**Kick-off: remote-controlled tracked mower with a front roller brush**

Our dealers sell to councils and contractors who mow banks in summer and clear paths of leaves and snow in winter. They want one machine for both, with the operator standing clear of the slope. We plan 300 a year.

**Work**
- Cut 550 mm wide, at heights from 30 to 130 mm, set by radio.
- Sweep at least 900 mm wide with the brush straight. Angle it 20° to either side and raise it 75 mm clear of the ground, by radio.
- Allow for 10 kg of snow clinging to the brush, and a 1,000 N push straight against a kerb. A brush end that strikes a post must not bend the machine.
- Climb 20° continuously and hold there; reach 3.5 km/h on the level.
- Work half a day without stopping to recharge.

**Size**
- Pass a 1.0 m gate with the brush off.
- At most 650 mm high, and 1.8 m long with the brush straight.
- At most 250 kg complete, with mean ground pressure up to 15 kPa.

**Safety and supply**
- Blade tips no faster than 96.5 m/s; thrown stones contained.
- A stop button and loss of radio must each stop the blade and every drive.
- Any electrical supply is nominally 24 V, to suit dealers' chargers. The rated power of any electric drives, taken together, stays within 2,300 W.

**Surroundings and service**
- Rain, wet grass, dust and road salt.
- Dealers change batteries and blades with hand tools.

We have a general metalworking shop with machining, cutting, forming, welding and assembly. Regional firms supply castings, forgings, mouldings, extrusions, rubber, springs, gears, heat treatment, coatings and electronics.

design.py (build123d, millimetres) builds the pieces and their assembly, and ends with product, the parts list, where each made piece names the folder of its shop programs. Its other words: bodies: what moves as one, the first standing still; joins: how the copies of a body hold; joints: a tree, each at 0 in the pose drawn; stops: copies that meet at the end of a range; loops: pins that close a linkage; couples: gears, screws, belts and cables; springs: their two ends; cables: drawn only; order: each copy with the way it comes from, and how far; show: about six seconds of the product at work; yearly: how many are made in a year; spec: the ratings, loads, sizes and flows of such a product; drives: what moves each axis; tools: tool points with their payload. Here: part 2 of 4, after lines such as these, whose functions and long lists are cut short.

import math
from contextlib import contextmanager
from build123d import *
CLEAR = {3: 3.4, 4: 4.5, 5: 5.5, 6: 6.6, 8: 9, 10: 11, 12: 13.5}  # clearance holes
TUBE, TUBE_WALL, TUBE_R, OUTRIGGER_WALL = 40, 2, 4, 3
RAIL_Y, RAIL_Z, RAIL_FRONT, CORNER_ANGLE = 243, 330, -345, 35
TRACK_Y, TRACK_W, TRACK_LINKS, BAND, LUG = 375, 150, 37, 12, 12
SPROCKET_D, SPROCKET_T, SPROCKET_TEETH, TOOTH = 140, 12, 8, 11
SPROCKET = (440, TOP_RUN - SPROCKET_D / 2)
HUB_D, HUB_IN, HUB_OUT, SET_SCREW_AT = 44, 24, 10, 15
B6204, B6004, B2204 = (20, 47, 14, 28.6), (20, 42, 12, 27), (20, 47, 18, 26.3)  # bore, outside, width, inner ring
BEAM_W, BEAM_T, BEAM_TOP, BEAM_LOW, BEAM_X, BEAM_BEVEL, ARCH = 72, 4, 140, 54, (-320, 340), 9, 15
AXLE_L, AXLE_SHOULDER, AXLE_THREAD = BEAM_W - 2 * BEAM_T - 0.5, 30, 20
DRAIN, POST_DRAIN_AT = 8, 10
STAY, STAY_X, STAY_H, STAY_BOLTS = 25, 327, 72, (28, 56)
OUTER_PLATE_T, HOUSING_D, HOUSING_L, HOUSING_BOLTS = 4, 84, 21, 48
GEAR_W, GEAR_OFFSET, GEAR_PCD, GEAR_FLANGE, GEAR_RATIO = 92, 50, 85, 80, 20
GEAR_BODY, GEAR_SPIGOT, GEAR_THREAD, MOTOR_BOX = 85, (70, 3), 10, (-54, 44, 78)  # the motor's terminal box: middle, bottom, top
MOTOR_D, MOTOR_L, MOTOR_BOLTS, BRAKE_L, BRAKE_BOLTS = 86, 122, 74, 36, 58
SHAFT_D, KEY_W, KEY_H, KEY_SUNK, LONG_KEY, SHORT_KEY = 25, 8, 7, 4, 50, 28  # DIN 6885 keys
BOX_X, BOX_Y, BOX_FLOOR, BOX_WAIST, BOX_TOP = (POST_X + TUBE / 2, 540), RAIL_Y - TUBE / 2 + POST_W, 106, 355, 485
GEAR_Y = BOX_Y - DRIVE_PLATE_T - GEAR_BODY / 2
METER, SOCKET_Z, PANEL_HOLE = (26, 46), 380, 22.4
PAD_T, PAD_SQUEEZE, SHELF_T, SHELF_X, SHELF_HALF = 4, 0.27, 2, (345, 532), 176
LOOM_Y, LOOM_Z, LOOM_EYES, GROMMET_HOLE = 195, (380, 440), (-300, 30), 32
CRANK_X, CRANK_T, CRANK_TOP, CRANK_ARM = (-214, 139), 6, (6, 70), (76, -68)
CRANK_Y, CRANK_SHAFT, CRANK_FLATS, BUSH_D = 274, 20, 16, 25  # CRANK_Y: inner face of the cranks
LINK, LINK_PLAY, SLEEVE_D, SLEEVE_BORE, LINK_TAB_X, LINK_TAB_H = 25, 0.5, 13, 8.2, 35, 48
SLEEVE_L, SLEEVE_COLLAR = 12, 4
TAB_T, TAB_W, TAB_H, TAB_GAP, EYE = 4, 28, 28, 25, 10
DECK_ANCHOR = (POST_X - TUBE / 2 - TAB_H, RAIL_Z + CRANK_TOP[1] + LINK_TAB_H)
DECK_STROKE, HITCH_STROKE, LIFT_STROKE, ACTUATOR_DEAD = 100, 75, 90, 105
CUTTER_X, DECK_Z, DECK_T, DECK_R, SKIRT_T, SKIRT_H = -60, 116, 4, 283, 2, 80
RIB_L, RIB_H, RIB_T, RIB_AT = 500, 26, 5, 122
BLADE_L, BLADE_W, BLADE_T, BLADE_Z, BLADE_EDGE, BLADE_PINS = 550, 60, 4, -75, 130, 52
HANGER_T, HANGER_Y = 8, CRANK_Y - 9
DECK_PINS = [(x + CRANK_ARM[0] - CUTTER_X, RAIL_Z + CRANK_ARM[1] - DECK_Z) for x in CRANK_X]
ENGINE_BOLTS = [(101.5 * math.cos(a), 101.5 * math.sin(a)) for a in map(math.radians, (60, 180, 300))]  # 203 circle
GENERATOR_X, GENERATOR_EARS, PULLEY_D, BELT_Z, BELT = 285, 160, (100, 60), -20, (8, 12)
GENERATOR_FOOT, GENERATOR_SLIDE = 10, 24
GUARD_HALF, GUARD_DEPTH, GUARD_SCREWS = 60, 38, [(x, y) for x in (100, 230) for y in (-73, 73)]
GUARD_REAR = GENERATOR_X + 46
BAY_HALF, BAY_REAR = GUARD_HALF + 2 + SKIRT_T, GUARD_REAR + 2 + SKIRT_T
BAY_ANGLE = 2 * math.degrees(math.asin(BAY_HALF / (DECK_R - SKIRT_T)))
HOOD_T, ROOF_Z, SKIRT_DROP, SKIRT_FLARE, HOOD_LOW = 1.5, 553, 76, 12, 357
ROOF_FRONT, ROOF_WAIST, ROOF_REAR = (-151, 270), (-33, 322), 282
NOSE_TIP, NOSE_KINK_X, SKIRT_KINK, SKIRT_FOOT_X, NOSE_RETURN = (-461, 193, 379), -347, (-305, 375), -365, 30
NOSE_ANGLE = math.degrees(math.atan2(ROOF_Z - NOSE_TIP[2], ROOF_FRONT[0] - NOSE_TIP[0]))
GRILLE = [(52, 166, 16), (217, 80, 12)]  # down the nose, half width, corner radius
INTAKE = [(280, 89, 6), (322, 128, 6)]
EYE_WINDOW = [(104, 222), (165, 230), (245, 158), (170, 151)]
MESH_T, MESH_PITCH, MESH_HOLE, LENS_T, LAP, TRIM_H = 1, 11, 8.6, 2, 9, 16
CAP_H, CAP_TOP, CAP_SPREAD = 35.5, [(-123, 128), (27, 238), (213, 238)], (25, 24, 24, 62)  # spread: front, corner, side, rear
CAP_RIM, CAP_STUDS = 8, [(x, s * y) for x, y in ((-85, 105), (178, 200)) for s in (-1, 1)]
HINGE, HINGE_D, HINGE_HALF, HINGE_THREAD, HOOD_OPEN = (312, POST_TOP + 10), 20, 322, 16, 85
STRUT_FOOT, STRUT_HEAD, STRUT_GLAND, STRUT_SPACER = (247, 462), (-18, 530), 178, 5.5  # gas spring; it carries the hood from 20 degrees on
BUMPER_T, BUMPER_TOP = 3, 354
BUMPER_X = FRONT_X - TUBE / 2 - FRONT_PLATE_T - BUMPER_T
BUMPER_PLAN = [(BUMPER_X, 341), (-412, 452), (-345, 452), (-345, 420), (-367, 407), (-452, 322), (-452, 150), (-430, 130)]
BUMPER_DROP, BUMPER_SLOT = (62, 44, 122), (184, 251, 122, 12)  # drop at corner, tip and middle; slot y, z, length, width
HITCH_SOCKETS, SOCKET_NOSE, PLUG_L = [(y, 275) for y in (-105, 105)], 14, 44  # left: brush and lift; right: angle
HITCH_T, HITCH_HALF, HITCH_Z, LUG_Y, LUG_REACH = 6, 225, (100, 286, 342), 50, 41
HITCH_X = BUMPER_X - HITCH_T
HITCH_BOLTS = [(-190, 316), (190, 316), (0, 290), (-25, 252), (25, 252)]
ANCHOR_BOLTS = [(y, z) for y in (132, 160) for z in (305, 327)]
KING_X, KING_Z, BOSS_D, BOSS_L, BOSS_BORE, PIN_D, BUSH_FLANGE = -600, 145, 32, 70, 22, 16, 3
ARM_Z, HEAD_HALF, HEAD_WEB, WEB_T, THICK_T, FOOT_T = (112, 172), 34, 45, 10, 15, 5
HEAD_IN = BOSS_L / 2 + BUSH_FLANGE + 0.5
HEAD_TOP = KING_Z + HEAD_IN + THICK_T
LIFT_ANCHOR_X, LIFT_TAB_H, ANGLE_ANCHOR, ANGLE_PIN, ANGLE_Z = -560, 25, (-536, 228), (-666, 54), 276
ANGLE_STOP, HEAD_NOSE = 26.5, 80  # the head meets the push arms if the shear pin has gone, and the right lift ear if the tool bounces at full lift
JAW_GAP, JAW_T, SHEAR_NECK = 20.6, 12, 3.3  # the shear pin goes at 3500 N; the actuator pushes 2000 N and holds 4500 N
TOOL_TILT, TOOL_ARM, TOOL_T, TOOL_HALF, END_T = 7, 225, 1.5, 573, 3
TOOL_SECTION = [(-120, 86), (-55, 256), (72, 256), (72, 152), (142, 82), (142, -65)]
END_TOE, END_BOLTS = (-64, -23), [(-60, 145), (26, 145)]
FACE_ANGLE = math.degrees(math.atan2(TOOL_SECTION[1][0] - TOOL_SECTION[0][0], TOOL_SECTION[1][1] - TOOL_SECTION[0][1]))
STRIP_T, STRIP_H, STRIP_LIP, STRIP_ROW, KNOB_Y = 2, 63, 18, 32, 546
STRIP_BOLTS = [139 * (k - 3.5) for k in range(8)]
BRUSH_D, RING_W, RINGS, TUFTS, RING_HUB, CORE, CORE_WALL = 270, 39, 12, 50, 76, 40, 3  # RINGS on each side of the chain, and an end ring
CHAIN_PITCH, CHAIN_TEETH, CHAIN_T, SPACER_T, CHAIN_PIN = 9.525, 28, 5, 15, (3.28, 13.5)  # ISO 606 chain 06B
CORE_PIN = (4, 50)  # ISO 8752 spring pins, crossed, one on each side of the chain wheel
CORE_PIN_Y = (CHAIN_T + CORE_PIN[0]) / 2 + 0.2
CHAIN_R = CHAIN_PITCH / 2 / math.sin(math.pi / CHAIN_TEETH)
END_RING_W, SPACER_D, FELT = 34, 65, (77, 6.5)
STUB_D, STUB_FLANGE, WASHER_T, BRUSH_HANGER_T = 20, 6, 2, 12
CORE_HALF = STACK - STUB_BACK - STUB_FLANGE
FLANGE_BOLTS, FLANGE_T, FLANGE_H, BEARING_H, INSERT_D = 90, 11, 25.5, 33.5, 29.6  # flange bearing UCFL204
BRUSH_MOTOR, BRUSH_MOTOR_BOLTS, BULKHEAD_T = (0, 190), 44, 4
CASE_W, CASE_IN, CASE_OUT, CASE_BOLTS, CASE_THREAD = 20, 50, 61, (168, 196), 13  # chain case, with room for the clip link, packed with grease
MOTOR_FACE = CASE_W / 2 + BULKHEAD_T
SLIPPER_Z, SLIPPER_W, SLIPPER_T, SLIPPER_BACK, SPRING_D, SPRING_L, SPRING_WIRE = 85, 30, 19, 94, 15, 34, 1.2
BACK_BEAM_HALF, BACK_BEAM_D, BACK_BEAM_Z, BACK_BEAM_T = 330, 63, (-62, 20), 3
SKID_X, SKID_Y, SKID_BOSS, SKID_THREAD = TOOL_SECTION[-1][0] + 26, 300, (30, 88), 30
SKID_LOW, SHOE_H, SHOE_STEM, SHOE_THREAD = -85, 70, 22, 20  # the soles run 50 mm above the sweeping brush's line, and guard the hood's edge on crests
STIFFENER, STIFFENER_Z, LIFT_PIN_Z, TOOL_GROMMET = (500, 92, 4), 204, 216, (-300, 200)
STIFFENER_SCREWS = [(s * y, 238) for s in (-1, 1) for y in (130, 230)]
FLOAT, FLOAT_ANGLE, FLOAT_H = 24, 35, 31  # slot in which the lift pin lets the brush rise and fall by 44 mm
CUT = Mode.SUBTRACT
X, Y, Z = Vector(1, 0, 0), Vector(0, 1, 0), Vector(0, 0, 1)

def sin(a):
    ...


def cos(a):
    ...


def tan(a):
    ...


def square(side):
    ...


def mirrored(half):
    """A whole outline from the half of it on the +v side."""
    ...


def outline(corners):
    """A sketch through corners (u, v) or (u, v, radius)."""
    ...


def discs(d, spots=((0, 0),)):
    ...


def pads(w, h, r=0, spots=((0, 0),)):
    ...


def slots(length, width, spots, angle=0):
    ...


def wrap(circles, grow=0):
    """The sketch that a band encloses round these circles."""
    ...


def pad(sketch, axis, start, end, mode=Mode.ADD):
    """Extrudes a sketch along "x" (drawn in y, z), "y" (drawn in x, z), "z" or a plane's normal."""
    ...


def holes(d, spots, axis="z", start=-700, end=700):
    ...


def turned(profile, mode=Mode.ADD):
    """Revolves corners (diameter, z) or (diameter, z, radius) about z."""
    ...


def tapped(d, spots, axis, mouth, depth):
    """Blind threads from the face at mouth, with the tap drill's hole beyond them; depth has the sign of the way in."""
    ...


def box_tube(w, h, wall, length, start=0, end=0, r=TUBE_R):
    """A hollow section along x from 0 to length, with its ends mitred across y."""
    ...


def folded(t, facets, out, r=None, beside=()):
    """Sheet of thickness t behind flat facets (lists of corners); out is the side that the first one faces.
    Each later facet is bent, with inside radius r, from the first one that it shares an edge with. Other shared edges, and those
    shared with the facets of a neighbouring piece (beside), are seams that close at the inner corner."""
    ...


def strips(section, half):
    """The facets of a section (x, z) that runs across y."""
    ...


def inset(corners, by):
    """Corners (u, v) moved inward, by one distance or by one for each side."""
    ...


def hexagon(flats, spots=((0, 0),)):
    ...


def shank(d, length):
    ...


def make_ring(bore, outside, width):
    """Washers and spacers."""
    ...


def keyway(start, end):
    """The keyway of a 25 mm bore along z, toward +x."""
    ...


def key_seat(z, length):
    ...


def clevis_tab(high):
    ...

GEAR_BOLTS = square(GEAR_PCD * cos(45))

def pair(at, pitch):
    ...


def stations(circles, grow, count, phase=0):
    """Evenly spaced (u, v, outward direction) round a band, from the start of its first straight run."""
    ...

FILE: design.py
def sprocket_wheel(stock=0):
    """Teeth, web and hub, with so much stock on the hub's ends."""
    r, root = SPROCKET_D / 2, SPROCKET_T / 2
    with BuildSketch() as web:
        Circle(r)
        with PolarLocations(0, SPROCKET_TEETH):
            add(outline([(r - 4, -11), (r + TOOTH, -5, 3), (r + TOOTH, 5, 3), (r - 4, 11)]))
        with PolarLocations(44, 6, 30):
            Circle(13, mode=CUT)
    pad(web.sketch, "z", -root, root)
    turned([(0, -HUB_IN - stock), (HUB_D, -HUB_IN - stock), (HUB_D, -root, 2), (HUB_D + 8, -root), (HUB_D + 8, root), (HUB_D, root, 2), (HUB_D, HUB_OUT + stock), (0, HUB_OUT + stock)])


def make_sprocket():
    """The hub's long side is -z."""
    with BuildPart() as wheel:
        sprocket_wheel()
        turned([(0, -HUB_IN), (SHAFT_D + 1, -HUB_IN), (SHAFT_D, 0.5 - HUB_IN), (SHAFT_D, HUB_OUT), (0, HUB_OUT)], CUT)
        keyway(-HUB_IN, HUB_OUT)
        holes(6, [(0, -SET_SCREW_AT)], "x", 0, HUB_D / 2)
    return wheel.part


SEAT_Z = BEAM_W / 2 - OUTER_PLATE_T - HOUSING_L + 1  # inner face of the outer bearing, from the track's middle
GEAR_FACE = GEAR_Y + GEAR_W / 2 - TRACK_Y
SHAFT_KEYS = [(GEAR_FACE - GEAR_W / 2, LONG_KEY), ((HUB_OUT - HUB_IN) / 2, SHORT_KEY)]


def make_drive_shaft():
    """About the track's middle, +z outward."""
    d, seat, inner, outer = SHAFT_D - 0.03, B2204[0] + 0.01, GEAR_FACE - GEAR_W + 0.1, SEAT_Z + B2204[2]
    with BuildPart() as shaft:
        turned([(0, inner), (d - 2, inner), (d, inner + 1), (d, GEAR_FACE), (32, GEAR_FACE), (32, -HUB_IN), (d, -HUB_IN), (d, SEAT_Z - 0.5), (d - 1, SEAT_Z),
                (seat, SEAT_Z), (seat, outer - 0.8), (seat - 1.6, outer), (0, outer)])
        tapped(10, [(0, 0)], "z", inner, AXLE_THREAD)
        for z, length in SHAFT_KEYS:
            key_seat(z, length)
    return shaft.part


def make_bearing_housing():
    seat = B2204[1] - 0.01
    with BuildPart() as housing:
        turned([(seat + 1.6, 0), (HOUSING_D - 2, 0), (HOUSING_D, 1), (HOUSING_D, HOUSING_L), (seat - 6, HOUSING_L), (seat - 6, B2204[2] + 1), (seat, B2204[2] + 1), (seat, 0.8)])
        holes(8, square(HOUSING_BOLTS))
    return housing.part


def make_outer_plate():
    """About the sprocket's axis. Its wide holes at the stay let the self-aligning bearing find the shaft before it is clamped."""
    x, z = STAY_X - SPROCKET[0], BEAM_TOP - SPROCKET[1]
    with BuildPart() as plate:
        pad(outline([(x - 14, z + 12, 4), (x + 40, z + 12, 10), (-42, -42, 8), (42, -42, 12), (42, 42, 12), (x - 14, 36, 6)]), "y", -OUTER_PLATE_T / 2, OUTER_PLATE_T / 2)
        holes(CLEAR[8], square(HOUSING_BOLTS), "y")
        holes(CLEAR[10], [(x, z + h) for h in STAY_BOLTS], "y")
    return plate.part


def make_gearbox_case():
    """About the output's axis, y; the worm stands upright behind it."""
    worm = [(GEAR_OFFSET, 0)]
    with BuildPart() as case:
        pad(pads(142, 120, 24, [(11, 0)]), "y", -38, 38)
        pad(discs(102), "y", -GEAR_BODY / 2, GEAR_BODY / 2)
        pad(discs(GEAR_SPIGOT[0]), "y", -GEAR_BODY / 2 - GEAR_SPIGOT[1], GEAR_BODY / 2 + GEAR_SPIGOT[1])
        pad(discs(56, worm), "z", 0, GEAR_FLANGE - 10)
        pad(pads(88, 88, 6, worm), "z", GEAR_FLANGE - 10, GEAR_FLANGE)
        holes(40.1, [(0, 0)], "y")
        holes(84, [(0, 0)], "y", -12.2, 12.2)
        holes(24.1, worm, "z", -50.2, 60.2)
        holes(20.1, worm, "z", 0, GEAR_FLANGE)
        for s in (-1, 1):
            holes(8, GEAR_BOLTS, "y", s * GEAR_BODY / 2, s * (GEAR_BODY / 2 - GEAR_THREAD))
        holes(6, [(GEAR_OFFSET + x, y) for x, y in square(MOTOR_BOLTS)], "z", GEAR_FLANGE - 10, GEAR_FLANGE)
    return case.part


def make_worm_wheel():
    with BuildPart() as wheel:
        turned(mirrored([(80, 12), (40, 12), (40, GEAR_W / 2), (SHAFT_D, GEAR_W / 2)]))
        keyway(-GEAR_W, GEAR_W)
    return wheel.part


def motor_shaft(d, start, end, mode=Mode.ADD):
    """A shaft, or its socket, with one driving flat."""
    with BuildSketch() as section:
        Circle(d / 2)
        with Locations((d - 1.5, 0)):
            Rectangle(d, d, mode=CUT)
    pad(section.sketch, "z", start, end, mode)


def make_worm():
    with BuildPart() as worm:
        turned([(0, -50), (24, -50), (24, -38), (19, -38), (19, 38), (24, 38), (24, 60), (20, 60), (20, GEAR_FLANGE - 2), (0, GEAR_FLANGE - 2)])
        motor_shaft(14.04, GEAR_FLANGE - 32, GEAR_FLANGE, CUT)
    return worm.part


def make_motor_stator():
    with BuildPart() as stator:
        pad(pads(88, 88, 6), "z", 0, 8)
        pad(discs(MOTOR_D - 8), "z", 8, MOTOR_L)
        for a in range(0, 180, 15):
            pad(slots(MOTOR_D, 3, [(0, 0)], a), "z", 20, MOTOR_L - 8)
        pad(pads(34, 30, 4, [(MOTOR_BOX[0] + 5, 0)]), "z", *MOTOR_BOX[1:])
        holes(46, [(0, 0)], "z", 15.8, MOTOR_L - 15.8)
        holes(14.1, [(0, 0)])
        holes(CLEAR[6], square(MOTOR_BOLTS))
        holes(4, pair((0, 0), BRAKE_BOLTS), "z", MOTOR_L - 12, MOTOR_L)
    return stator.part


def make_motor_rotor():
    with BuildPart() as rotor:
        turned([(0, 0), (14, 0), (14, 16), (45, 16), (45, MOTOR_L - 16), (14, MOTOR_L - 16), (14, MOTOR_L), (0, MOTOR_L)])
        motor_shaft(14, -30, 0)
        motor_shaft(14, MOTOR_L, MOTOR_L + 16)
    return rotor.part


def make_brake_magnet():
    with BuildPart() as magnet:
        turned([(14.4, 0), (70, 0), (70, BRAKE_L - 6), (48, BRAKE_L - 6), (44, BRAKE_L), (0, BRAKE_L), (0, 18), (14.4, 18), (14.4, 12.2), (48, 12.2), (48, 3.8), (14.4, 3.8)])
        holes(CLEAR[4], pair((0, 0), BRAKE_BOLTS))
    return magnet.part


def make_brake_disc():
    with BuildPart() as disc:
        pad(discs(46), "z", 4, 12)
        motor_shaft(14.04, 0, 16, CUT)
    return disc.part


# ---------------------------------------------------------------- deck lift

def make_crank():
    with BuildPart() as crank:
        pad(wrap([(0, 0, 22), (26, -4, 10), (*CRANK_TOP, 14)]), "y", -CRANK_T / 2, CRANK_T / 2)
        pad(wrap([(0, 0, 22), (*CRANK_ARM, 15), (26, -4, 10)]), "y", -CRANK_T / 2, CRANK_T / 2)
        with BuildSketch() as eye:
            Circle(CRANK_SHAFT / 2 + 0.1)
            Rectangle(CRANK_FLATS + 0.2, 2 * CRANK_SHAFT, mode=Mode.INTERSECT)
        pad(eye.sketch, "y", -CRANK_T, CRANK_T, CUT)
        holes(8.5, [CRANK_TOP], "y")
        holes(SLEEVE_D + 0.5, [CRANK_ARM], "y")
    return crank.part


CRANK_END = CRANK_Y + CRANK_T - 0.4


def crank_seat(s):
    """Two flats and a thread at the end of a crank's shaft."""
    pad(pads(CRANK_SHAFT, 2 * CRANK_SHAFT, 0, pair((0, 0), CRANK_FLATS + CRANK_SHAFT)), "z", s * CRANK_Y, s * CRANK_END, CUT)
    tapped(10, [(0, 0)], "z", s * CRANK_END, -s * AXLE_THREAD)


def make_cross_shaft():
    with BuildPart() as shaft:
        pad(discs(CRANK_SHAFT), "z", -CRANK_END, CRANK_END)
        for s in (-1, 1):
            crank_seat(s)
    return shaft.part


BUSH_IN = RAIL_Y - TUBE / 2 - 1


def make_crank_pin():
    head = BUSH_IN - 0.5
    with BuildPart() as pin:
        turned([(0, head - 4), (28, head - 4), (28, head), (CRANK_SHAFT, head), (CRANK_SHAFT, CRANK_END), (0, CRANK_END)])
        crank_seat(1)
    return pin.part


def make_crank_bush():
    bore, face, d = CRANK_SHAFT + 0.3, RAIL_Y + TUBE / 2, BUSH_D + 0.09
    with BuildPart() as bush:
        turned([(bore, BUSH_IN), (d - 1.6, BUSH_IN), (d, BUSH_IN + 0.8), (d, face), (32, face), (32, CRANK_Y - 0.6), (bore + 1, CRANK_Y - 0.6), (bore, CRANK_Y - 1.1)])
    return bush.part


def make_pivot_sleeve():
    """Clamped by an M8 bolt; a crank or the hood turns on it."""
    length = SLEEVE_L - SLEEVE_COLLAR
    with BuildPart() as sleeve:
        turned([(SLEEVE_BORE, 0), (SLEEVE_D - 0.8, 0), (SLEEVE_D, 0.4), (SLEEVE_D, length), (20, length), (20, SLEEVE_L), (SLEEVE_BORE, SLEEVE_L)])
    return sleeve.part


def make_link_sleeve():
    inner, collar = -LINK / 2 - LINK_PLAY, LINK / 2 + LINK_PLAY
    with BuildPart() as sleeve:
        turned([(SLEEVE_BORE, inner), (SLEEVE_D - 0.8, inner), (SLEEVE_D, inner + 0.4), (SLEEVE_D, collar), (20, collar), (20, CRANK_Y - RAIL_Y), (SLEEVE_BORE, CRANK_Y - RAIL_Y)])
    return sleeve.part


LINK_END, LINK_R = 16, 3
LINK_L = CRANK_X[1] - CRANK_X[0] + 2 * LINK_END


def make_side_link():
    with BuildPart() as link:
        box_tube(LINK, LINK, TUBE_WALL, LINK_L, r=LINK_R)
        holes(SLEEVE_D + 0.5, [(LINK_END + x - CRANK_X[0], 0) for x in CRANK_X], "y")
    return link.part


def make_link_tab():
    with BuildPart() as tab:
        pad(wrap([(0, LINK_TAB_H, 14), (-20, 1, 3), (20, 1, 3)]), "y", -TAB_T / 2, TAB_T / 2)
        holes(EYE + 0.3, [(0, LINK_TAB_H)], "y")
    return tab.part


def actuator_case(stroke):
    """Along x from its rear eye, whose axis is z; the motor lies beside the tube, toward +z."""
    nose = stroke + ACTUATOR_DEAD - 22
    pad(wrap([(0, 0, 10), (20, 0, 10)]), "z", -12, 12)
    pad(pads(38, 74, 14, [(0, 18)]), "x", 20, 52)
    pad(pads(34, 34, 11), "x", 52, nose)
    pad(discs(35, [(0, 36)]), "x", 52, 126)
    holes(20.1, [(0, 0)], "x", 34, nose)
    holes(EYE + 0.1, [(0, 0)])


def actuator_rod(stroke):
    pad(discs(20), "x", 36 - stroke - ACTUATOR_DEAD, 10)
    with BuildSketch() as nose:
        with Locations((10, 0)):
            Rectangle(20, 30)
        Circle(10.2, mode=CUT)
    pad(nose.sketch, "z", -10, 10, CUT)
    holes(EYE + 0.1, [(0, 0)])


def make_deck_actuator():
    with BuildPart() as case:
        actuator_case(DECK_STROKE)
    return case.part


def make_deck_actuator_rod():
    with BuildPart() as rod:
        actuator_rod(DECK_STROKE)
    return rod.part


def make_hitch_actuator():
    with BuildPart() as case:
        actuator_case(HITCH_STROKE)
    return case.part


def make_hitch_actuator_rod():
    with BuildPart() as rod:
        actuator_rod(HITCH_STROKE)
    return rod.part


def make_lift_actuator():
    with BuildPart() as case:
        actuator_case(LIFT_STROKE)
    return case.part


def make_lift_actuator_rod():
    with BuildPart() as rod:
        actuator_rod(LIFT_STROKE)
    return rod.part


# ---------------------------------------------------------------- deck

def make_deck_top():
    side, front, rear = HANGER_Y + HANGER_T + 5, DECK_PINS[0][0] - 24, DECK_PINS[1][0] + 24
    with BuildPart() as top:
        pad(discs(2 * DECK_R + 2), "z", 0, DECK_T)
        pad(outline(mirrored([(front, side, 8), (rear, side, 10), (rear, 125, 10), (GENERATOR_X + 62, 85, 15)])), "z", 0, DECK_T)
        holes(60, [(0, 0)])
        pad(slots(66 + GENERATOR_SLIDE / 2, 66, [(GENERATOR_X, 0)]), "z", 0, DECK_T, CUT)
        holes(CLEAR[8], [*ENGINE_BOLTS, *[(GENERATOR_X, s * GENERATOR_EARS / 2) for s in (-1, 1)]])
        holes(6, GUARD_SCREWS)
        holes(DRAIN, square(2 * RIB_AT - 32))
    return top.part


def make_deck_skirt():
    with BuildPart() as skirt:
        with BuildSketch(Plane.XZ.rotated((0, 0, BAY_ANGLE / 2))):
            with Locations((DECK_R - SKIRT_T / 2, -SKIRT_H / 2)):
                Rectangle(SKIRT_T, SKIRT_H)
        revolve(axis=Axis.Z, revolution_arc=360 - BAY_ANGLE)
    return skirt.part


def make_skirt_bay():
    """Carries the skirt on round the generator's pulley."""
    front = (DECK_R - SKIRT_T) * cos(BAY_ANGLE / 2) - 0.5
    plan = mirrored([(front, BAY_HALF), (BAY_REAR, BAY_HALF)])
    walls = [[(*a, 0), (*b, 0), (*b, -SKIRT_H), (*a, -SKIRT_H)] for a, b in zip(plan, plan[1:])]
    with BuildPart() as bay:
        add(folded(SKIRT_T, walls, Y))
    return bay.part


def make_deck_rib():
    """Halved into the two that cross it."""
    with BuildPart() as rib:
        pad(pads(RIB_L, RIB_H), "y", -RIB_T / 2, RIB_T / 2)
        pad(pads(RIB_T + 0.4, RIB_H, 0, pair((0, RIB_H / 2 - 0.2), 2 * RIB_AT)), "y", -RIB_T, RIB_T, CUT)
    return rib.part


def make_deck_hanger():
    (a, high), (b, _) = DECK_PINS
    corners = [(a - 18, DECK_T), (b + 18, DECK_T), (b + 13, high + 13, 12), (b - 13, high + 13, 12), (b - 20, 26, 15), (a + 20, 26, 15), (a + 13, high + 13, 12), (a - 13, high + 13, 12)]
    with BuildPart() as hanger:
        pad(outline(corners), "y", -HANGER_T / 2, HANGER_T / 2)
        holes(8, DECK_PINS, "y")
    return hanger.part


def make_belt_guard():
    """A pan that closes against the deck's top."""
    rear, half, low, last = GUARD_REAR, GUARD_HALF, -GUARD_DEPTH, GUARD_SCREWS[-1][0] + 32
    facets = strips([(-half, low), (rear, low)], half)
    for x in (-half, rear):
        facets.append([(x, y, z) for z, y in mirrored([(low, half), (-5, half), (-0.5, half - 3)])])
    for y in (-half, half):
        facets.append([(-half, y, low), (rear, y, low), (rear, y, -5), (last + 2, y, -5), (last, y, -HOOD_T), (4 - half, y, -HOOD_T), (2 - half, y, -5), (-half, y, -5)])
        facets.append([(last, y, -HOOD_T), (4 - half, y, -HOOD_T), (4 - half, 1.4 * y, -HOOD_T), (last, 1.4 * y, -HOOD_T)])
    with BuildPart() as guard:
        add(folded(HOOD_T, facets, -Z))
        holes(45, [(0, 0)])
        holes(CLEAR[6], GUARD_SCREWS)
        holes(24, ENGINE_BOLTS)
        holes(DRAIN, [(rear - 16, 0)])
    return guard.part


HUB_Z = (BLADE_Z + BLADE_T, BELT_Z - 10)


def make_blade_hub():
    low, high = HUB_Z
    with BuildPart() as hub:
        turned([(SHAFT_D, low), (70, low), (70, low + 10), (42, low + 10), (42, high - 1), (40, high), (SHAFT_D + 1, high), (SHAFT_D, high - 0.5)])
        keyway(low, high)
        holes(8, [(0, s * BLADE_PINS / 2) for s in (-1, 1)], "z", low, low + 10)
    return hub.part


BLADE_TIP = math.sqrt(BLADE_L ** 2 - BLADE_W ** 2) / 2
BLADE_BEVEL, BLADE_LAND = 25, 0.3


def blade_blank():
    pad(pads(BLADE_W, 2 * BLADE_TIP), "z", 0, BLADE_T)
    holes(10.3, [(0, 0)])
    holes(8.4, [(0, s * BLADE_PINS / 2) for s in (-1, 1)])


def make_blade():
    """Along y; it turns clockwise from above."""
    with BuildPart() as blade:
        blade_blank()
        for s in (-1, 1):
            edge = s * BLADE_W / 2
            pad(outline([(edge, BLADE_LAND), (edge, BLADE_T), (edge - s * (BLADE_T - BLADE_LAND) / tan(BLADE_BEVEL), BLADE_T)]), "y", s * (BLADE_TIP - BLADE_EDGE), s * BLADE_TIP, CUT)
    return blade.part


def make_engine():
    """224 cc vertical-shaft engine on its mounting face, cylinder forward."""
    with BuildPart() as engine:
        turned([(0, 0), (226, 0), (226, 18), (200, 30), (200, 140), (0, 140)])  # sump and crankcase
        pad(pads(76, 76, 20, [(0, 85)]), "x", -215, -60)  # cylinder
        for x in range(-190, -105, 14):
            pad(pads(116, 110, 16, [(0, 85)]), "x", x, x + 4)
        pad(pads(84, 92, 16, [(0, 85)]), "x", -238, -205)  # rocker cover
        pad(wrap([(0, 0, 128), (-150, 0, 66)]), "z", 140, 205)  # fan cowl
        turned([(0, 205), (230, 205), (190, 238), (170, 238), (160, 262), (0, 266)])  # fan screen and recoil starter
        pad(outline(mirrored([(40, 168, 25), (148, 140, 45)])), "z", 125, 215)  # tank
        pad(discs(52, [(100, -105)]), "z", 215, 245)
        pad(pads(120, 62, 22, [(-135, 118)]), "z", 35, 132)  # silencer
        pad(discs(30, [(-150, 85)]), "y", -100, 100)
        pad(pads(110, 66, 12, [(-130, -120)]), "z", 60, 175)  # air filter and carburettor
        pad(discs(60, [(25, -122)]), "z", 35, 130)  # starter motor
        turned([(0, 0), (32.1, 0), (32.1, 39.8), (124, 39.8), (124, 110.2), (32.1, 110.2), (32.1, 150), (194, 150), (194, 192), (0, 192)], CUT)
        holes(8, ENGINE_BOLTS, "z", 0, 18)
    return engine.part


CRANK_NOSE = BLADE_Z + BLADE_T + 6
CRANK_KEY = CRANK_NOSE + 5 + LONG_KEY / 2


def make_crankshaft():
    """With webs and flywheel; 25 mm keyed nose, tapped M10."""
    with BuildPart() as shaft:
        turned([(0, CRANK_NOSE), (SHAFT_D - 0.03, CRANK_NOSE), (SHAFT_D - 0.03, -2), (32, -2), (32, DECK_T + 40), (118, DECK_T + 40), (118, 62), (32, 62), (32, 92), (118, 92),
                (118, DECK_T + 110), (32, DECK_T + 110), (32, 156), (188, 156), (188, 190), (0, 190)])
        holes(10, [(0, 0)], "z", CRANK_NOSE, CRANK_NOSE + 30)
        key_seat(CRANK_KEY, LONG_KEY)
    return shaft.part


def pulley(d, bore):
    root, half = d - 2 * BELT[0], BELT[1] / 2 + 0.2
    turned([(bore, BELT_Z - 10), (d, BELT_Z - 10), (d, BELT_Z - half), (root, BELT_Z - half), (root, BELT_Z + half), (d, BELT_Z + half), (d, BELT_Z + 10), (42, BELT_Z + 10), (42, -2), (bore, -2)])


def make_engine_pulley():
    with BuildPart() as wheel:
        pulley(PULLEY_D[0], SHAFT_D)
        keyway(BELT_Z - 10, 0)
    return wheel.part


def make_generator():
    """An alternator with rectifier and regulator under its cap; it slides on its foot to tighten the belt."""
    with BuildPart() as case:
        pad(pads(56, GENERATOR_EARS + 24, 8), "z", 0, GENERATOR_FOOT)
        turned([(0, 0), (118, 0), (118, 92), (108, 104), (108, 124), (96, 130), (0, 130)])
        turned([(0, 0), (17.1, 0), (17.1, 14.8), (78, 14.8), (78, 80.2), (0, 80.2)], CUT)
        pad(slots(GENERATOR_SLIDE + CLEAR[8], CLEAR[8], [(0, s * GENERATOR_EARS / 2) for s in (-1, 1)]), "z", 0, GENERATOR_FOOT, CUT)
    return case.part


def make_generator_rotor():
    with BuildPart() as rotor:
        pulley(PULLEY_D[1], 0)
        turned([(0, -2), (17, -2), (17, DECK_T + 15), (76, DECK_T + 15), (76, DECK_T + 80), (0, DECK_T + 80)])
    return rotor.part


def make_v_belt():
    wheels = [(0, 0, PULLEY_D[0] / 2), (GENERATOR_X, 0, PULLEY_D[1] / 2)]
    with BuildPart() as belt:
        pad(wrap(wheels), "z", -BELT[1] / 2, BELT[1] / 2)
        pad(wrap(wheels, -BELT[0]), "z", -BELT[1], BELT[1], CUT)
    return belt.part


# ---------------------------------------------------------------- hood

NOSE = Plane((ROOF_FRONT[0], 0, ROOF_Z), x_dir=(-cos(NOSE_ANGLE), 0, -sin(NOSE_ANGLE)), z_dir=(-sin(NOSE_ANGLE), 0, cos(NOSE_ANGLE)))
ROOF_PLAN = mirrored([ROOF_FRONT, ROOF_WAIST, (ROOF_REAR, ROOF_WAIST[1])])


def hood_skirts(s):
    """The four skirts on one side, from the rear forward; each starts with its two upper corners."""
    c, d, e = [Vector(x, y, ROOF_Z) for x, y in ROOF_PLAN[:3]]
    c1, d1, e1 = [Vector(x, y, ROOF_Z - SKIRT_DROP) for x, y in inset(ROOF_PLAN, [-SKIRT_FLARE, -SKIRT_FLARE, 0, -SKIRT_FLARE, -SKIRT_FLARE, 0])[:3]]
    a, b = Vector(NOSE_TIP), Vector(NOSE_KINK_X, c.Y, ROOF_Z - (c.X - NOSE_KINK_X) * tan(NOSE_ANGLE))

    def on(p, q, r, x, z):
        n = (q - p).cross(r - p)
        return Vector(x, p.Y - (n.X * (x - p.X) + n.Z * (z - p.Z)) / n.Y, z)

    b1 = on(b, c, c1, *SKIRT_KINK)
    skirts = [[d, e, e1, d1], [c, d, d1, c1], [b, c, c1, b1], [a, b, b1, on(a, b, b1, SKIRT_FOOT_X, HOOD_LOW), on(a, b, b1, a.X, HOOD_LOW)]]
    return [[Vector(p.X, s * p.Y, p.Z) for p in f] for f in skirts]


def hood_facets():
    left, right = hood_skirts(-1), hood_skirts(1)
    roof = [[(x, y, ROOF_Z) for x, y in ROOF_PLAN], *left[:2], *right[:2], [left[0][1], left[0][2], right[0][2], right[0][1]]]
    feet = [left[3][4], right[3][4]]
    nose = [[left[3][0], *left[2][:2], *right[2][1::-1], right[3][0]], *left[2:], *right[2:], [left[3][0], *feet, right[3][0]],
            [*feet, *[Vector(p.X + NOSE_RETURN, 0.8 * p.Y, p.Z) for p in feet[::-1]]]]
    return roof, nose


def make_hood_roof():
    roof, nose = hood_facets()
    with BuildPart() as part:
        add(folded(HOOD_T, roof, Z, beside=[nose[0], nose[1], nose[3]]))
        pad(outline([(*p, 15) for p in inset(mirrored(CAP_TOP), 52)]), "z", ROOF_Z - 5, ROOF_Z + 5, CUT)  # lets the engine's air out through the cap
        holes(CLEAR[5], CAP_STUDS)
    return part.part


def make_hood_nose():
    roof, nose = hood_facets()
    with BuildPart() as part:
        add(folded(HOOD_T, nose, Z, beside=[roof[0], roof[2], roof[4]]))
        for window in (mirrored(GRILLE), mirrored(INTAKE), *[[(u, s * v, 1.5) for u, v in EYE_WINDOW] for s in (-1, 1)]):
            pad(outline(window), NOSE, -3, 3, CUT)
    return part.part


def make_grille():
    (top, wide, _), (low, narrow, _) = GRILLE
    rows = [(top + 2 + k * MESH_PITCH * cos(30), k % 2 / 2) for k in range(int((low - top) / MESH_PITCH / cos(30)) + 1)]
    spots = [(v, u) for u, shift in rows for v in [(k + shift) * MESH_PITCH for k in range(-20, 20)] if abs(v) < min(wide - 10, wide + (narrow - wide) * (u - top) / (low - top))]
    with BuildPart() as grille:
        rim, cell = outline(inset(mirrored(GRILLE), -LAP - 3)).wire(), hexagon(MESH_HOLE).wire()
        pad(Face(rim, [Pos(u, v) * cell for v, u in spots]), "z", 0, MESH_T)
    return grille.part


def make_eye_lens():
    with BuildPart() as lens:
        pad(outline([(*p, 3) for p in inset(EYE_WINDOW, -LAP + 2)]), "z", -LENS_T / 2, LENS_T / 2)
    return lens.part


def hood_trim(s):
    """Edge strip along the lower edges of one side's skirts."""
    side, corner, flank, chin = hood_skirts(s)
    up = lambda low, high, by=TRIM_H: low + (high - low).normalized() * by
    e, d, c, b = up(side[2], side[1]), up(side[3], side[0]), up(corner[3], corner[0]), up(flank[3], flank[0], TRIM_H * 0.7)
    facets = [[d, e, side[2], side[3]], [c, d, corner[2], corner[3]], [b, c, flank[2], flank[3]],
              [b, *chin[2:], up(chin[4], chin[0], TRIM_H / 2), chin[3] + (chin[0] - chin[4]).normalized() * TRIM_H / 2]]
    return folded(HOOD_T, facets, Y * -s, 0.5)


def make_left_trim():
    with BuildPart() as trim:
        add(hood_trim(-1))
    return trim.part


def make_right_trim():
    with BuildPart() as trim:
        add(hood_trim(1))
    return trim.part


def make_hood_cap():
    """Stands on the roof, at z = 0."""
    front, corner, side, rear = CAP_SPREAD
    top = [Vector(x, y, CAP_H) for x, y in mirrored(CAP_TOP)]
    foot = [Vector(x, y, 1.35) for x, y in inset(mirrored(CAP_TOP), [-corner, -side, -rear, -side, -corner, -front])]
    slopes = [[top[k], top[(k + 1) % 6], foot[(k + 1) % 6], foot[k]] for k in range(6)]
    with BuildPart() as cap:
        add(folded(HOOD_T, [top, *slopes], Z))
        for k, length, spots in ((5, 165, [0]), (1, 150, [0]), (3, 150, [0]), (2, 140, [-130, 130])):
            a, b, c, d = slopes[k]
            pad(slots(length, 13, [(u, 0) for u in spots]), Plane((a + b + c + d) / 4, x_dir=b - a, z_dir=(b - a).cross(d - a)), -3, 3, CUT)
        pad(outline([(*p, 15) for p in inset(mirrored(CAP_TOP), 52)]), "z", CAP_H - 5, CAP_H + 5, CUT)
        holes(7.2, CAP_STUDS)
    return cap.part


def make_cap_panel():
    with BuildPart() as panel:
        pad(outline([(*p, 3) for p in inset(mirrored(CAP_TOP), CAP_RIM)]), "z", 0, HOOD_T)
    return panel.part


def make_hood_lug():
    """About the hinge's axis."""
    reach = HINGE[0] - ROOF_REAR
    with BuildPart() as lug:
        pad(pads(reach, 30, 0, [(-reach / 2, 0)]), "y", -HITCH_T / 2, HITCH_T / 2)
        pad(discs(30), "y", -HITCH_T / 2, HITCH_T / 2)
        holes(SLEEVE_D + 0.5, [(0, 0)], "y")
    return lug.part


def swung(p, centre, axis, angle):
    return Vector(centre) + (Vector(p) - Vector(centre)).rotate(Axis((0, 0, 0), axis), angle)


STRUT_Y = BOX_Y + HITCH_T + STRUT_SPACER + 5
STRUT_ENDS = [Vector(x, STRUT_Y, z) for x, z in (STRUT_FOOT, STRUT_HEAD)]
STRUT_LENGTHS = [(swung(STRUT_ENDS[1], (HINGE[0], 0, HINGE[1]), Y, a) - STRUT_ENDS[0]).length for a in range(HOOD_OPEN + 1)]

def make_strut_bracket():
    """Reaches from the right rear post, with a window for the deck actuator's pin"""
    (x, z), back = STRUT_FOOT, BOX_X[0] - 14
    with BuildPart() as bracket:
        pad(outline([(back, z - 40, 4), (back, z + 11, 4), (x - 13, z + 11, 11), (x - 13, z - 12, 12), (x + 10, z - 34, 12)]), "y", 0, HITCH_T)
        holes(8, [STRUT_FOOT], "y")
        holes(20, [DECK_ANCHOR], "y")
    return bracket.part


def make_hood_buffer():
    """Stands proud of the magnets, and takes the hood first"""
    with BuildPart() as buffer:
        pad(pads(16, 30, 3), "z", 0, (HOOD_LOW - BUMPER_TOP) / (1 - PAD_SQUEEZE))
    return buffer.part


def make_strut_lug():
    """Hangs from the roof"""
    (x, z), roof = STRUT_HEAD, ROOF_Z - HOOD_T
    with BuildPart() as lug:
        pad(outline([(x - 14, roof), (x + 95, roof), (x + 95, roof - 5), (x + 10, z - 14, 12), (x - 14, z - 14, 12)]), "y", 0, HITCH_T)
        holes(8, [STRUT_HEAD], "y")
    return lug.part


def strut_eye():
    pad(discs(20), "z", -5, 5)
    holes(EYE + 0.1, [(0, 0)])


def make_gas_spring():
    with BuildPart() as tube:
        pad(discs(8), "x", 0, 20)
        pad(discs(18), "x", 15, STRUT_GLAND + 12)
        holes(15.1, [(0, 0)], "x", 22, STRUT_GLAND)
        holes(8.1, [(0, 0)], "x", 22, STRUT_GLAND + 12)
        strut_eye()
    return tube.part


def make_gas_spring_rod():
    piston = STRUT_GLAND - STRUT_LENGTHS[-1]
    with BuildPart() as rod:
        pad(discs(8), "x", piston, 0)
        pad(discs(15), "x", piston - 8, piston)
        strut_eye()
    return rod.part


# ---------------------------------------------------------------- bumper and hitch

def make_bumper():
    top = [Vector(x, y, BUMPER_TOP) for x, y in mirrored(BUMPER_PLAN)]
    corner, tip, middle = [Z * -d for d in BUMPER_DROP]
    facets = [top, [top[0], top[0] + corner, top[0] + middle - Y * 48, top[-1] + middle + Y * 48, top[-1] + corner, top[-1]]]
    for a, b, c in (top[:3], top[:-4:-1]):
        facets += [[a, b, b + tip, a + corner], [b, c, c + tip, b + tip]]
    y, z, length, width = BUMPER_SLOT
    with BuildPart() as bumper:
        add(folded(BUMPER_T, facets, Z))
        for d, spots in ((CLEAR[10], HITCH_BOLTS), (CLEAR[8], ANCHOR_BOLTS), (PANEL_HOLE, HITCH_SOCKETS)):
            holes(d, spots, "x", BUMPER_X - 1, BUMPER_X + 5)
        pad(slots(length, width, [(-y, z), (y, z)]), "x", BUMPER_X - 1, BUMPER_X + 5, CUT)
    return bumper.part


def make_hitch_plate():
    """Its right wing is deeper, for the angling actuator's clevis."""
    low, waist, top = HITCH_Z
    corners = mirrored([(top, HITCH_HALF, 4), (waist, HITCH_HALF, 4), (BUMPER_SLOT[1] + 10, 122, 6), (BUMPER_SLOT[1] - 40, LUG_Y + 16, 10), (low, LUG_Y + 16, 6)])
    corners[1] = (ANGLE_Z - TAB_GAP / 2 - TAB_T - 3, HITCH_HALF, 3)
    with BuildPart() as plate:
        pad(outline([(y, z, r) for z, y, r in corners]), "x", 0, HITCH_T)
        holes(CLEAR[10], HITCH_BOLTS, "x")
        holes(CLEAR[8], ANCHOR_BOLTS, "x")
        holes(34, HITCH_SOCKETS, "x")
    return plate.part


def make_hitch_lug():
    """Its back edge is x = 0."""
    low, _, top = HITCH_Z
    with BuildPart() as lug:
        pad(outline([(0, low), (0, top), (-14, top + 8, 10), (-LUG_REACH, top + 8, 24), (-LUG_REACH, low + 30, 20), (-30, low)]), "y", -HITCH_T / 2, HITCH_T / 2)
        holes(13, [(-LUG_REACH / 2, top - 16)], "y")
    return lug.part


def make_push_arm():
    """About the king pin. Its shoulders stop the head's web."""
    back, web = HITCH_X - KING_X, HEAD_WEB - WEB_T
    shoulder = [(along * sin(ANGLE_STOP) - web * cos(ANGLE_STOP), along * cos(ANGLE_STOP) + web * sin(ANGLE_STOP), 2) for along in (HEAD_HALF - 2, 14)]
    with BuildPart() as arm:
        pad(outline(mirrored([(back, LUG_Y), (0, LUG_Y, 10), *shoulder, (-27, 8, 10)])), "z", 0, HITCH_T)
        holes(BOSS_D + 0.3, [(0, 0)])
    return arm.part


def make_angle_tab():
    """About the angling actuator's rear pin."""
    back = HITCH_X - ANGLE_ANCHOR[0]
    with BuildPart() as tab:
        pad(outline([(back, -44), (back, HITCH_HALF - ANGLE_ANCHOR[1] - 3), (8, 14, 12), (-14, 14, 12), (-13, -9, 10)]), "z", -TAB_T / 2, TAB_T / 2)
        holes(EYE + 0.3, [(0, 0)])
    return tab.part


def make_pivot_boss(stock=0):
    """The bushes' seats lie under the seams, so the bore is left so much under size and reamed after welding."""
    with BuildPart() as boss:
        turned(mirrored([(BOSS_D, BOSS_L / 2 - 0.5), (BOSS_D - 1, BOSS_L / 2), (BOSS_BORE + 1, BOSS_L / 2), (BOSS_BORE - stock, (BOSS_L - stock) / 2 - 0.5)]))
    return boss.part


def make_pivot_bush():
    with BuildPart() as bush:
        turned([(PIN_D + 0.08, -20), (BOSS_BORE - 1, -20), (BOSS_BORE + 0.03, -19), (BOSS_BORE + 0.03, 0), (28, 0), (28, BUSH_FLANGE), (PIN_D + 0.08, BUSH_FLANGE)])
    return bush.part


def make_head_web():
    """About the king pin's middle, like the head's other plates."""
    with BuildPart() as web:
        pad(pads(2 * HEAD_HALF, 2 * HEAD_IN), "x", -HEAD_WEB, WEB_T - HEAD_WEB)
    return web.part


def make_head_top():
    """Carries the lift actuator's clevis on its tail and the lever post on its lobe."""
    half, tail, x, y = HEAD_HALF, LIFT_ANCHOR_X - KING_X + 18, ANGLE_PIN[0] - KING_X, ANGLE_PIN[1]
    corners = [(-HEAD_WEB, -half), (-5, -half, 20), (tail, -21, 4), (tail, 21, 4), (0, 40, 20), (x + 8, y + 15, 15), (-HEAD_NOSE, y + 10, 10), (-HEAD_NOSE, half - 2, 6), (-HEAD_WEB, 0, 10)]
    with BuildPart() as top:
        pad(outline(corners), "z", HEAD_IN, HEAD_IN + THICK_T)
        holes(PIN_D, [(0, 0)])
    return top.part


def make_lift_tab():
    with BuildPart() as tab:
        clevis_tab(LIFT_TAB_H)
    return tab.part


def make_head_foot():
    with BuildPart() as foot:
        pad(outline(mirrored([(-HEAD_WEB, HEAD_HALF), (-5, HEAD_HALF, 20), (24, 14, 8)])), "z", -HEAD_IN - FOOT_T, -HEAD_IN)
        holes(PIN_D, [(0, 0)])
    return foot.part


LEVER_H, JAW_OUT = ANGLE_Z - HEAD_TOP, JAW_GAP / 2 + JAW_T
LEVER_T, CLIP_SEAT, CLIP_T = 20, 8, 1  # E-clip DIN 6799 8
CLIP_Z = -JAW_OUT - 0.4
PIN_GROOVES = [(CLIP_SEAT, CLIP_Z - CLIP_T - 0.05, CLIP_T + 0.05), (SHEAR_NECK, -JAW_GAP / 2 - 0.5, 1.5), (SHEAR_NECK, JAW_GAP / 2 - 1, 1.5)]  # diameter, z, width


def make_lever_post():
    """A fork for the angling actuator's rod, on the axis of its pin; it stands square to the rod."""
    low, high = LEVER_H - JAW_GAP / 2, LEVER_H + JAW_GAP / 2
    corners = [(0, 0), (40, 0), (40, LEVER_H + JAW_OUT, 15), (-12, LEVER_H + JAW_OUT, 3), (-12, high), (16, high, 3), (16, low, 3), (-12, low), (-12, LEVER_H - JAW_OUT, 3),
               (14, LEVER_H - JAW_OUT, 4), (14, 30, 20)]
    with BuildPart() as post:
        pad(outline(corners), "y", -LEVER_T / 2, LEVER_T / 2)
        holes(EYE, [(0, 0)], "z", LEVER_H - JAW_OUT, LEVER_H + JAW_OUT)
    return post.part


def make_shear_pin():
    """About its middle. It parts at its two necks when an end of the brush strikes something with more than about 500 N"""
    d, end = EYE - 0.05, CLIP_Z - 4
    with BuildPart() as pin:
        turned([(0, end), (d - 1.6, end), (d, end + 0.8), (d, JAW_OUT), (16, JAW_OUT), (16, JAW_OUT + 3), (0, JAW_OUT + 3)])
        for neck, z, width in PIN_GROOVES:
            turned([(neck, z), (EYE, z), (EYE, z + width), (neck, z + width)], CUT)
    return pin.part


def make_e_clip():
    with BuildPart() as clip:
        add(make_ring(CLIP_SEAT, 16, CLIP_T))
        pad(pads(16, 0.8 * CLIP_SEAT, 0, [(8, 0)]), "z", 0, CLIP_T, CUT)
    return clip.part


# ---------------------------------------------------------------- brush

FACE = Plane((TOOL_SECTION[0][0], 0, TOOL_SECTION[0][1]), x_dir=(sin(FACE_ANGLE), 0, cos(FACE_ANGLE)), z_dir=(-cos(FACE_ANGLE), 0, sin(FACE_ANGLE)))
STRIP_HOLES = [(STRIP_ROW, y) for y in (*STRIP_BOLTS, -KNOB_Y, KNOB_Y)]


def make_brush_hood():
    with BuildPart() as hood:
        add(folded(TOOL_T, strips(TOOL_SECTION, TOOL_HALF), -X))
        holes(CLEAR[8], STRIP_HOLES, FACE, -5, 5)
        for d, spots in ((GROMMET_HOLE, [TOOL_GROMMET]), (CLEAR[8], [(0, z) for z in CASE_BOLTS]), (CLEAR[6], STIFFENER_SCREWS)):
            holes(d, spots, "x", 0, 100)
    return hood.part


def make_end_plate():
    with BuildPart() as plate:
        pad(outline([(*p, 3) if k != 3 else p for k, p in enumerate([*TOOL_SECTION, END_TOE])]), "y", -END_T / 2, END_T / 2)
        holes(CLEAR[8], END_BOLTS, "y")
    return plate.part


def make_front_strip():
    """In the coordinates of the hood's front face."""
    with BuildPart() as strip:
        add(folded(STRIP_T, strips([(STRIP_H, STRIP_T), (-2, STRIP_T), (-2 - STRIP_LIP * cos(FACE_ANGLE), STRIP_T - STRIP_LIP * sin(FACE_ANGLE))], TOOL_HALF + END_T), Z))
        holes(CLEAR[8], STRIP_HOLES)
    return strip.part


def make_back_beam():
    """A channel that the hood's back closes."""
    wall, (low, top) = TOOL_SECTION[-1][0], BACK_BEAM_Z
    with BuildPart() as beam:
        add(folded(BACK_BEAM_T, strips([(wall, top), (wall + BACK_BEAM_D, top), (wall + BACK_BEAM_D, low), (wall, low)], BACK_BEAM_HALF), Z))
        holes(SKID_BOSS[0], [(SKID_X, s * SKID_Y) for s in (-1, 1)])
    return beam.part


def make_back_stiffener():
    with BuildPart() as plate:
        pad(pads(*STIFFENER[:2], 8, [(0, STIFFENER_Z)]), "x", 0, STIFFENER[2])
        holes(CLEAR[8], [(0, z) for z in CASE_BOLTS], "x")
        holes(CLEAR[6], STIFFENER_SCREWS, "x")
    return plate.part


def make_lift_ear():
    """About the lift pin. It grips the back beam, and runs on as a rib up the hood's back to the stiffener."""
    (wall, knee), (neck, throat) = [(x - TOOL_ARM, z) for x, z in (TOOL_SECTION[4], TOOL_SECTION[3])]
    back, neck, (low, top), crown = wall + BACK_BEAM_D, neck + STIFFENER[2], BACK_BEAM_Z, LIFT_PIN_Z + 18
    corners = [(back, top), (wall, top), (wall, knee), (neck, throat - STIFFENER[2]), (neck, crown), (neck + 10, crown, 4), (neck + 26, throat + 4, 20), (wall + 17, knee + 6, 20),
               (wall + 22, top + 9, 5), (-6, top + 9, 12), (19, 13, 14), (19, -15, 14), (back + 8, low + 6, 4), (back, low + 6)]
    with BuildPart() as ear:
        pad(outline(corners), "y", -WEB_T / 2, WEB_T / 2)
        holes(PIN_D, [(0, 0)], "y")
    return ear.part


def make_float_tab():
    """The lifted tool hangs on the outer end of its slot"""
    up, down = FLOAT * sin(FLOAT_ANGLE), FLOAT * cos(FLOAT_ANGLE)
    with BuildPart() as tab:
        pad(wrap([(0, FLOAT_H, 14), (-24, 3, 3), (11, 3, 3), (up, FLOAT_H - down, 11)]), "z", -TAB_T / 2, TAB_T / 2)
        pad(slots(FLOAT + EYE + 0.3, EYE + 0.3, [(up / 2, FLOAT_H - down / 2)], FLOAT_ANGLE - 90), "z", -TAB_T, TAB_T, CUT)
    return tab.part


CASE_MID, CASE_BACK = (CASE_IN + CASE_OUT) / 2, TOOL_SECTION[2][0] - TOOL_T
CASE_SCREWS = [*[(CASE_MID * cos(a), CASE_MID * sin(a)) for a in (0, 180, 270)], *[(CASE_MID * cos(a), BRUSH_MOTOR[1] + CASE_MID * sin(a)) for a in (50, 110, 170)],
               (-CASE_MID, BRUSH_MOTOR[1] / 2), (CASE_MID, 140), (SLIPPER_BACK + 5.5, SLIPPER_Z)]


def case_plate(start, end):
    """The chain case's outline: round both wheels, out to the hood's back, and round the tensioner."""
    pad(wrap([(0, 0, CASE_OUT), (*BRUSH_MOTOR, CASE_OUT)]), "y", start, end)
    pad(pads(2 * (CASE_BACK - CASE_IN), 50, 4, [(CASE_IN, sum(CASE_BOLTS) / 2)]), "y", start, end)
    pad(pads(2 * (SLIPPER_BACK + 11 - CASE_IN), SLIPPER_W + 22, 12, [(CASE_IN, SLIPPER_Z)]), "y", start, end)


def make_motor_bulkhead():
    """The wall of the chain case that carries the motor"""
    with BuildPart() as plate:
        case_plate(-MOTOR_FACE, -CASE_W / 2)
        holes(FELT[0], [(0, 0)], "y")
        holes(42, [BRUSH_MOTOR], "y")
        holes(CLEAR[6], [(BRUSH_MOTOR[0] + a, BRUSH_MOTOR[1] + b) for a, b in square(BRUSH_MOTOR_BOLTS)], "y")
        holes(4, CASE_SCREWS, "y")
    return plate.part


def make_case_rim():
    with BuildPart() as rim:
        case_plate(-CASE_W / 2, CASE_W / 2)
        pad(wrap([(0, 0, CASE_IN), (*BRUSH_MOTOR, CASE_IN)]), "y", -CASE_W, CASE_W, CUT)
        pad(pads(SLIPPER_BACK, SLIPPER_W + 0.6, 1, [(SLIPPER_BACK / 2, SLIPPER_Z)]), "y", -CASE_W, CASE_W, CUT)
        holes(CLEAR[4], CASE_SCREWS, "y")
        tapped(8, [(0, z) for z in CASE_BOLTS], "x", CASE_BACK, -CASE_THREAD)
    return rim.part


def make_case_cover():
    with BuildPart() as cover:
        case_plate(CASE_W / 2, CASE_W / 2 + TOOL_T)
        holes(FELT[0], [(0, 0)], "y")
        holes(CLEAR[4], CASE_SCREWS, "y")
    return cover.part


def make_chain_slipper():
    """Its spring presses it on the slack run"""
    nose, half = CHAIN_R + 4, SLIPPER_W / 2
    with BuildPart() as slipper:
        pad(outline(mirrored([(nose, 5, 12), (nose + 6, half, 2), (SLIPPER_BACK - 2, half, 2)])), "y", -SLIPPER_T / 2, SLIPPER_T / 2)
        pad(pads(2 * SPRING_L, SPRING_D + 1, 0, [(SLIPPER_BACK, 0)]), "y", -SLIPPER_T, SLIPPER_T, CUT)
    return slipper.part


def make_slipper_spring():
    with BuildPart() as spring:
        pad(discs(SPRING_D), "z", 0, SPRING_L)
        holes(SPRING_D - 2 * SPRING_WIRE, [(0, 0)])
    return spring.part


def make_skid_boss():
    """Guides the shoe's stem; the spindle is screwed through its top, which is z = 0."""
    (d, length), bore = SKID_BOSS, SHOE_STEM + 0.5
    with BuildPart() as boss:
        turned([(16, 0), (d - 1.2, 0), (d - 0.2, -0.5), (d - 0.2, -length), (bore + 1, -length), (bore, 0.5 - length), (bore, -SKID_THREAD), (16, -SKID_THREAD)])
    return boss.part


def make_skid_shoe():
    with BuildPart() as shoe:
        turned([(0, 0), (22, 0), (60, 14), (60, 17), (SHOE_STEM + 4, 17), (SHOE_STEM, 19), (SHOE_STEM, SHOE_H - 1), (SHOE_STEM - 2, SHOE_H), (0, SHOE_H)])
        tapped(16, [(0, 0)], "z", SHOE_H, -SHOE_THREAD)
    return shoe.part


def star_knob(size, d, length):
    with BuildSketch() as star:
        Circle(size / 2)
        with PolarLocations(0.62 * size, 6):
            Circle(0.2 * size, mode=CUT)
    pad(star.sketch, "z", 12, 26)
    turned([(0, 0), (2 * d, 0), (2 * d, 8), (0.7 * size, 12), (0.7 * size, 26), (0.5 * size, 28), (0, 28)])
    shank(d, length)


SPINDLE_L, KNOB_L = 100, 30


def make_skid_spindle():
    with BuildPart() as knob:
        star_knob(42, 16, SPINDLE_L)
    return knob.part


def make_strip_knob():
    with BuildPart() as knob:
        star_knob(40, 8, KNOB_L)
    return knob.part


def make_brush_core():
    """The chain bends it as it turns, so it is welded at its ends only"""
    with BuildPart() as core:
        box_tube(CORE, CORE, CORE_WALL, 2 * CORE_HALF)
        holes(CORE_PIN[0], [(CORE_HALF - CORE_PIN_Y, 0)], "z")
        holes(CORE_PIN[0], [(CORE_HALF + CORE_PIN_Y, 0)], "y")
    return core.part


def make_brush_stub():
    """z = 0 is its shoulder. The bearing slides on it to meet the end plate before its set screw is tightened."""
    plug, d, end = CORE - 2 * CORE_WALL - 0.6, STUB_D - 0.03, 42
    with BuildPart() as stub:
        turned([(0, -26), (plug - 2, -26), (plug, -25), (plug, -STUB_FLANGE), (CORE, -STUB_FLANGE), (CORE, 0), (d, 0), (d, end - 1), (d - 2, end), (0, end)])
    return stub.part


def make_core_washer():
    with BuildPart() as washer:
        pad(discs(60), "z", 0, WASHER_T)
        holes(STUB_D + 0.3, [(0, 0)])
    return washer.part


def make_chain_spacer():
    with BuildPart() as spacer:
        pad(discs(SPACER_D), "z", 0, SPACER_T)
        holes(54, [(0, 0)])  # slips over the corners of the core
    return spacer.part


def chain_teeth():
    """Seats for 6.35 mm rollers, with flanks that flare to let them in."""
    seat, flare, out = 3.25, 22, 6
    root = (-seat * sin(flare), seat * cos(flare))
    with BuildSketch() as teeth:
        Circle(CHAIN_R + 2.7)
        with PolarLocations(CHAIN_R, CHAIN_TEETH):
            Circle(seat, mode=CUT)
            add(outline(mirrored([root, (root[0] + out * cos(flare), root[1] + out * sin(flare))])), mode=CUT)
    pad(teeth.sketch, "z", -CHAIN_T / 2, CHAIN_T / 2)


def make_brush_chain_wheel():
    """Slides over the coated core, and drives it by its square bore"""
    with BuildPart() as wheel:
        chain_teeth()
        pad(pads(CORE + 0.6, CORE + 0.6, TUBE_R), "z", -CHAIN_T, CHAIN_T, CUT)
    return wheel.part


HUB_END, HUB_RECESS = MOTOR_FACE - 1, 25


def make_motor_chain_wheel():
    """Its hub, toward +z, is held on the shaft's shoulder by an end screw."""
    with BuildPart() as wheel:
        chain_teeth()
        pad(discs(40), "z", 0, HUB_END)
        motor_shaft(18.04, -CHAIN_T, HUB_END, CUT)
        holes(HUB_RECESS, [(0, 0)], "z", -CHAIN_T, 0)
    return wheel.part


def make_chain():
    wheels = [(0, 0, CHAIN_R), (*BRUSH_MOTOR, CHAIN_R)]
    links = CHAIN_TEETH + 2 * round(math.hypot(*BRUSH_MOTOR) / CHAIN_PITCH)
    straight = [s[:2] for s in stations(wheels, 0, links) if min(math.dist(s[:2], w[:2]) for w in wheels) > CHAIN_R + 6]
    with BuildPart() as chain:
        pad(wrap(wheels, 4), "y", -5.5, 5.5)
        pad(wrap(wheels, -4), "y", -6, 6, CUT)
        pad(wrap(wheels, 3), "y", -2.8, 2.8, CUT)
        pad(discs(6.35, straight), "y", -3, 3)
        pad(discs(CHAIN_PIN[0], straight), "y", -CHAIN_PIN[1] / 2, CHAIN_PIN[1] / 2)
    return chain.part


def bristles(section, phase=0):
    tip = max(d for d, _ in section) / 2
    with BuildPart() as row:
        turned(section)
        with BuildSketch() as partings:
            with PolarLocations(0, TUFTS, phase * 360 / TUFTS):
                add(outline([(0.55 * tip, -0.3), (tip + 1, -0.9), (tip + 1, 0.9), (0.55 * tip, 0.3)]))
        pad(partings.sketch, "z", -RING_W, 4 * RING_W, CUT)
    add(row.part)


def make_brush_ring():
    with BuildPart() as ring:
        bristles([(0, 0), (BRUSH_D, 0), (BRUSH_D, RING_W), (0, RING_W)])
        pad(pads(CORE + 1, CORE + 1, 3), "z", 0, RING_W, CUT)
    return ring.part


def make_end_ring():
    """Its bristles fan out toward the end plate."""
    w = END_RING_W
    with BuildPart() as ring:
        bristles([(0, 0), (BRUSH_D, 0), (BRUSH_D - 4, 16), (BRUSH_D - 50, w + 2), (BRUSH_D - 110, w + 20), (RING_HUB, w), (0, w)], 0.5)
        pad(pads(CORE + 1, CORE + 1, 3), "z", 0, w, CUT)
    return ring.part


def make_brush_hanger():
    """Hangs a flange bearing from the end plate's two bolts"""
    (a, high), (b, _) = END_BOLTS
    with BuildPart() as hanger:
        pad(wrap([(FLANGE_BOLTS / 2, 0, 15), (b, high, 13), (a, high, 13), (-FLANGE_BOLTS / 2, 0, 15)]), "y", -BRUSH_HANGER_T / 2, BRUSH_HANGER_T / 2)
        pad(outline([(32, 38, 10), (b - 12, high - 22, 10), (a + 14, high - 22, 10), (-36, 38, 10)]), "y", -BRUSH_HANGER_T, BRUSH_HANGER_T, CUT)
        holes(8, END_BOLTS, "y")
        holes(10, pair((0, 0), FLANGE_BOLTS), "y")
    return hanger.part


def make_flange_bearing():
    with BuildPart() as housing:
        pad(wrap([(FLANGE_BOLTS / 2, 0, 11.5), (0, 1, 29), (-FLANGE_BOLTS / 2, 0, 11.5), (0, -1, 29)]), "z", 0, FLANGE_T)
        pad(discs(56), "z", 0, FLANGE_H)
        holes(INSERT_D + 0.1, [(0, 0)])
        holes(38.1, [(0, 0)], "z", 9.9, 20.1)
        holes(12, pair((0, 0), FLANGE_BOLTS))
    return housing.part


def make_flange_bearing_ring():
    with BuildPart() as ring:
        turned([(STUB_D, 2.5), (INSERT_D, 2.5), (INSERT_D, 10), (38, 10), (38, 20), (INSERT_D, 20), (INSERT_D, BEARING_H), (STUB_D, BEARING_H)])
        holes(6, [(0, BEARING_H - 4)], "x", 0, INSERT_D / 2)
    return ring.part


def make_brush_motor():
    with BuildPart() as case:
        turned([(22.1, 0), (80, 0), (80, 84), (72, 84), (72, 92), (80, 92), (80, 215), (70, 225), (0, 225), (0, 30.2), (30.1, 30.2), (30.1, 9.8), (22.1, 9.8)])
        holes(6, square(BRUSH_MOTOR_BOLTS), "z", 0, 14)
    return case.part
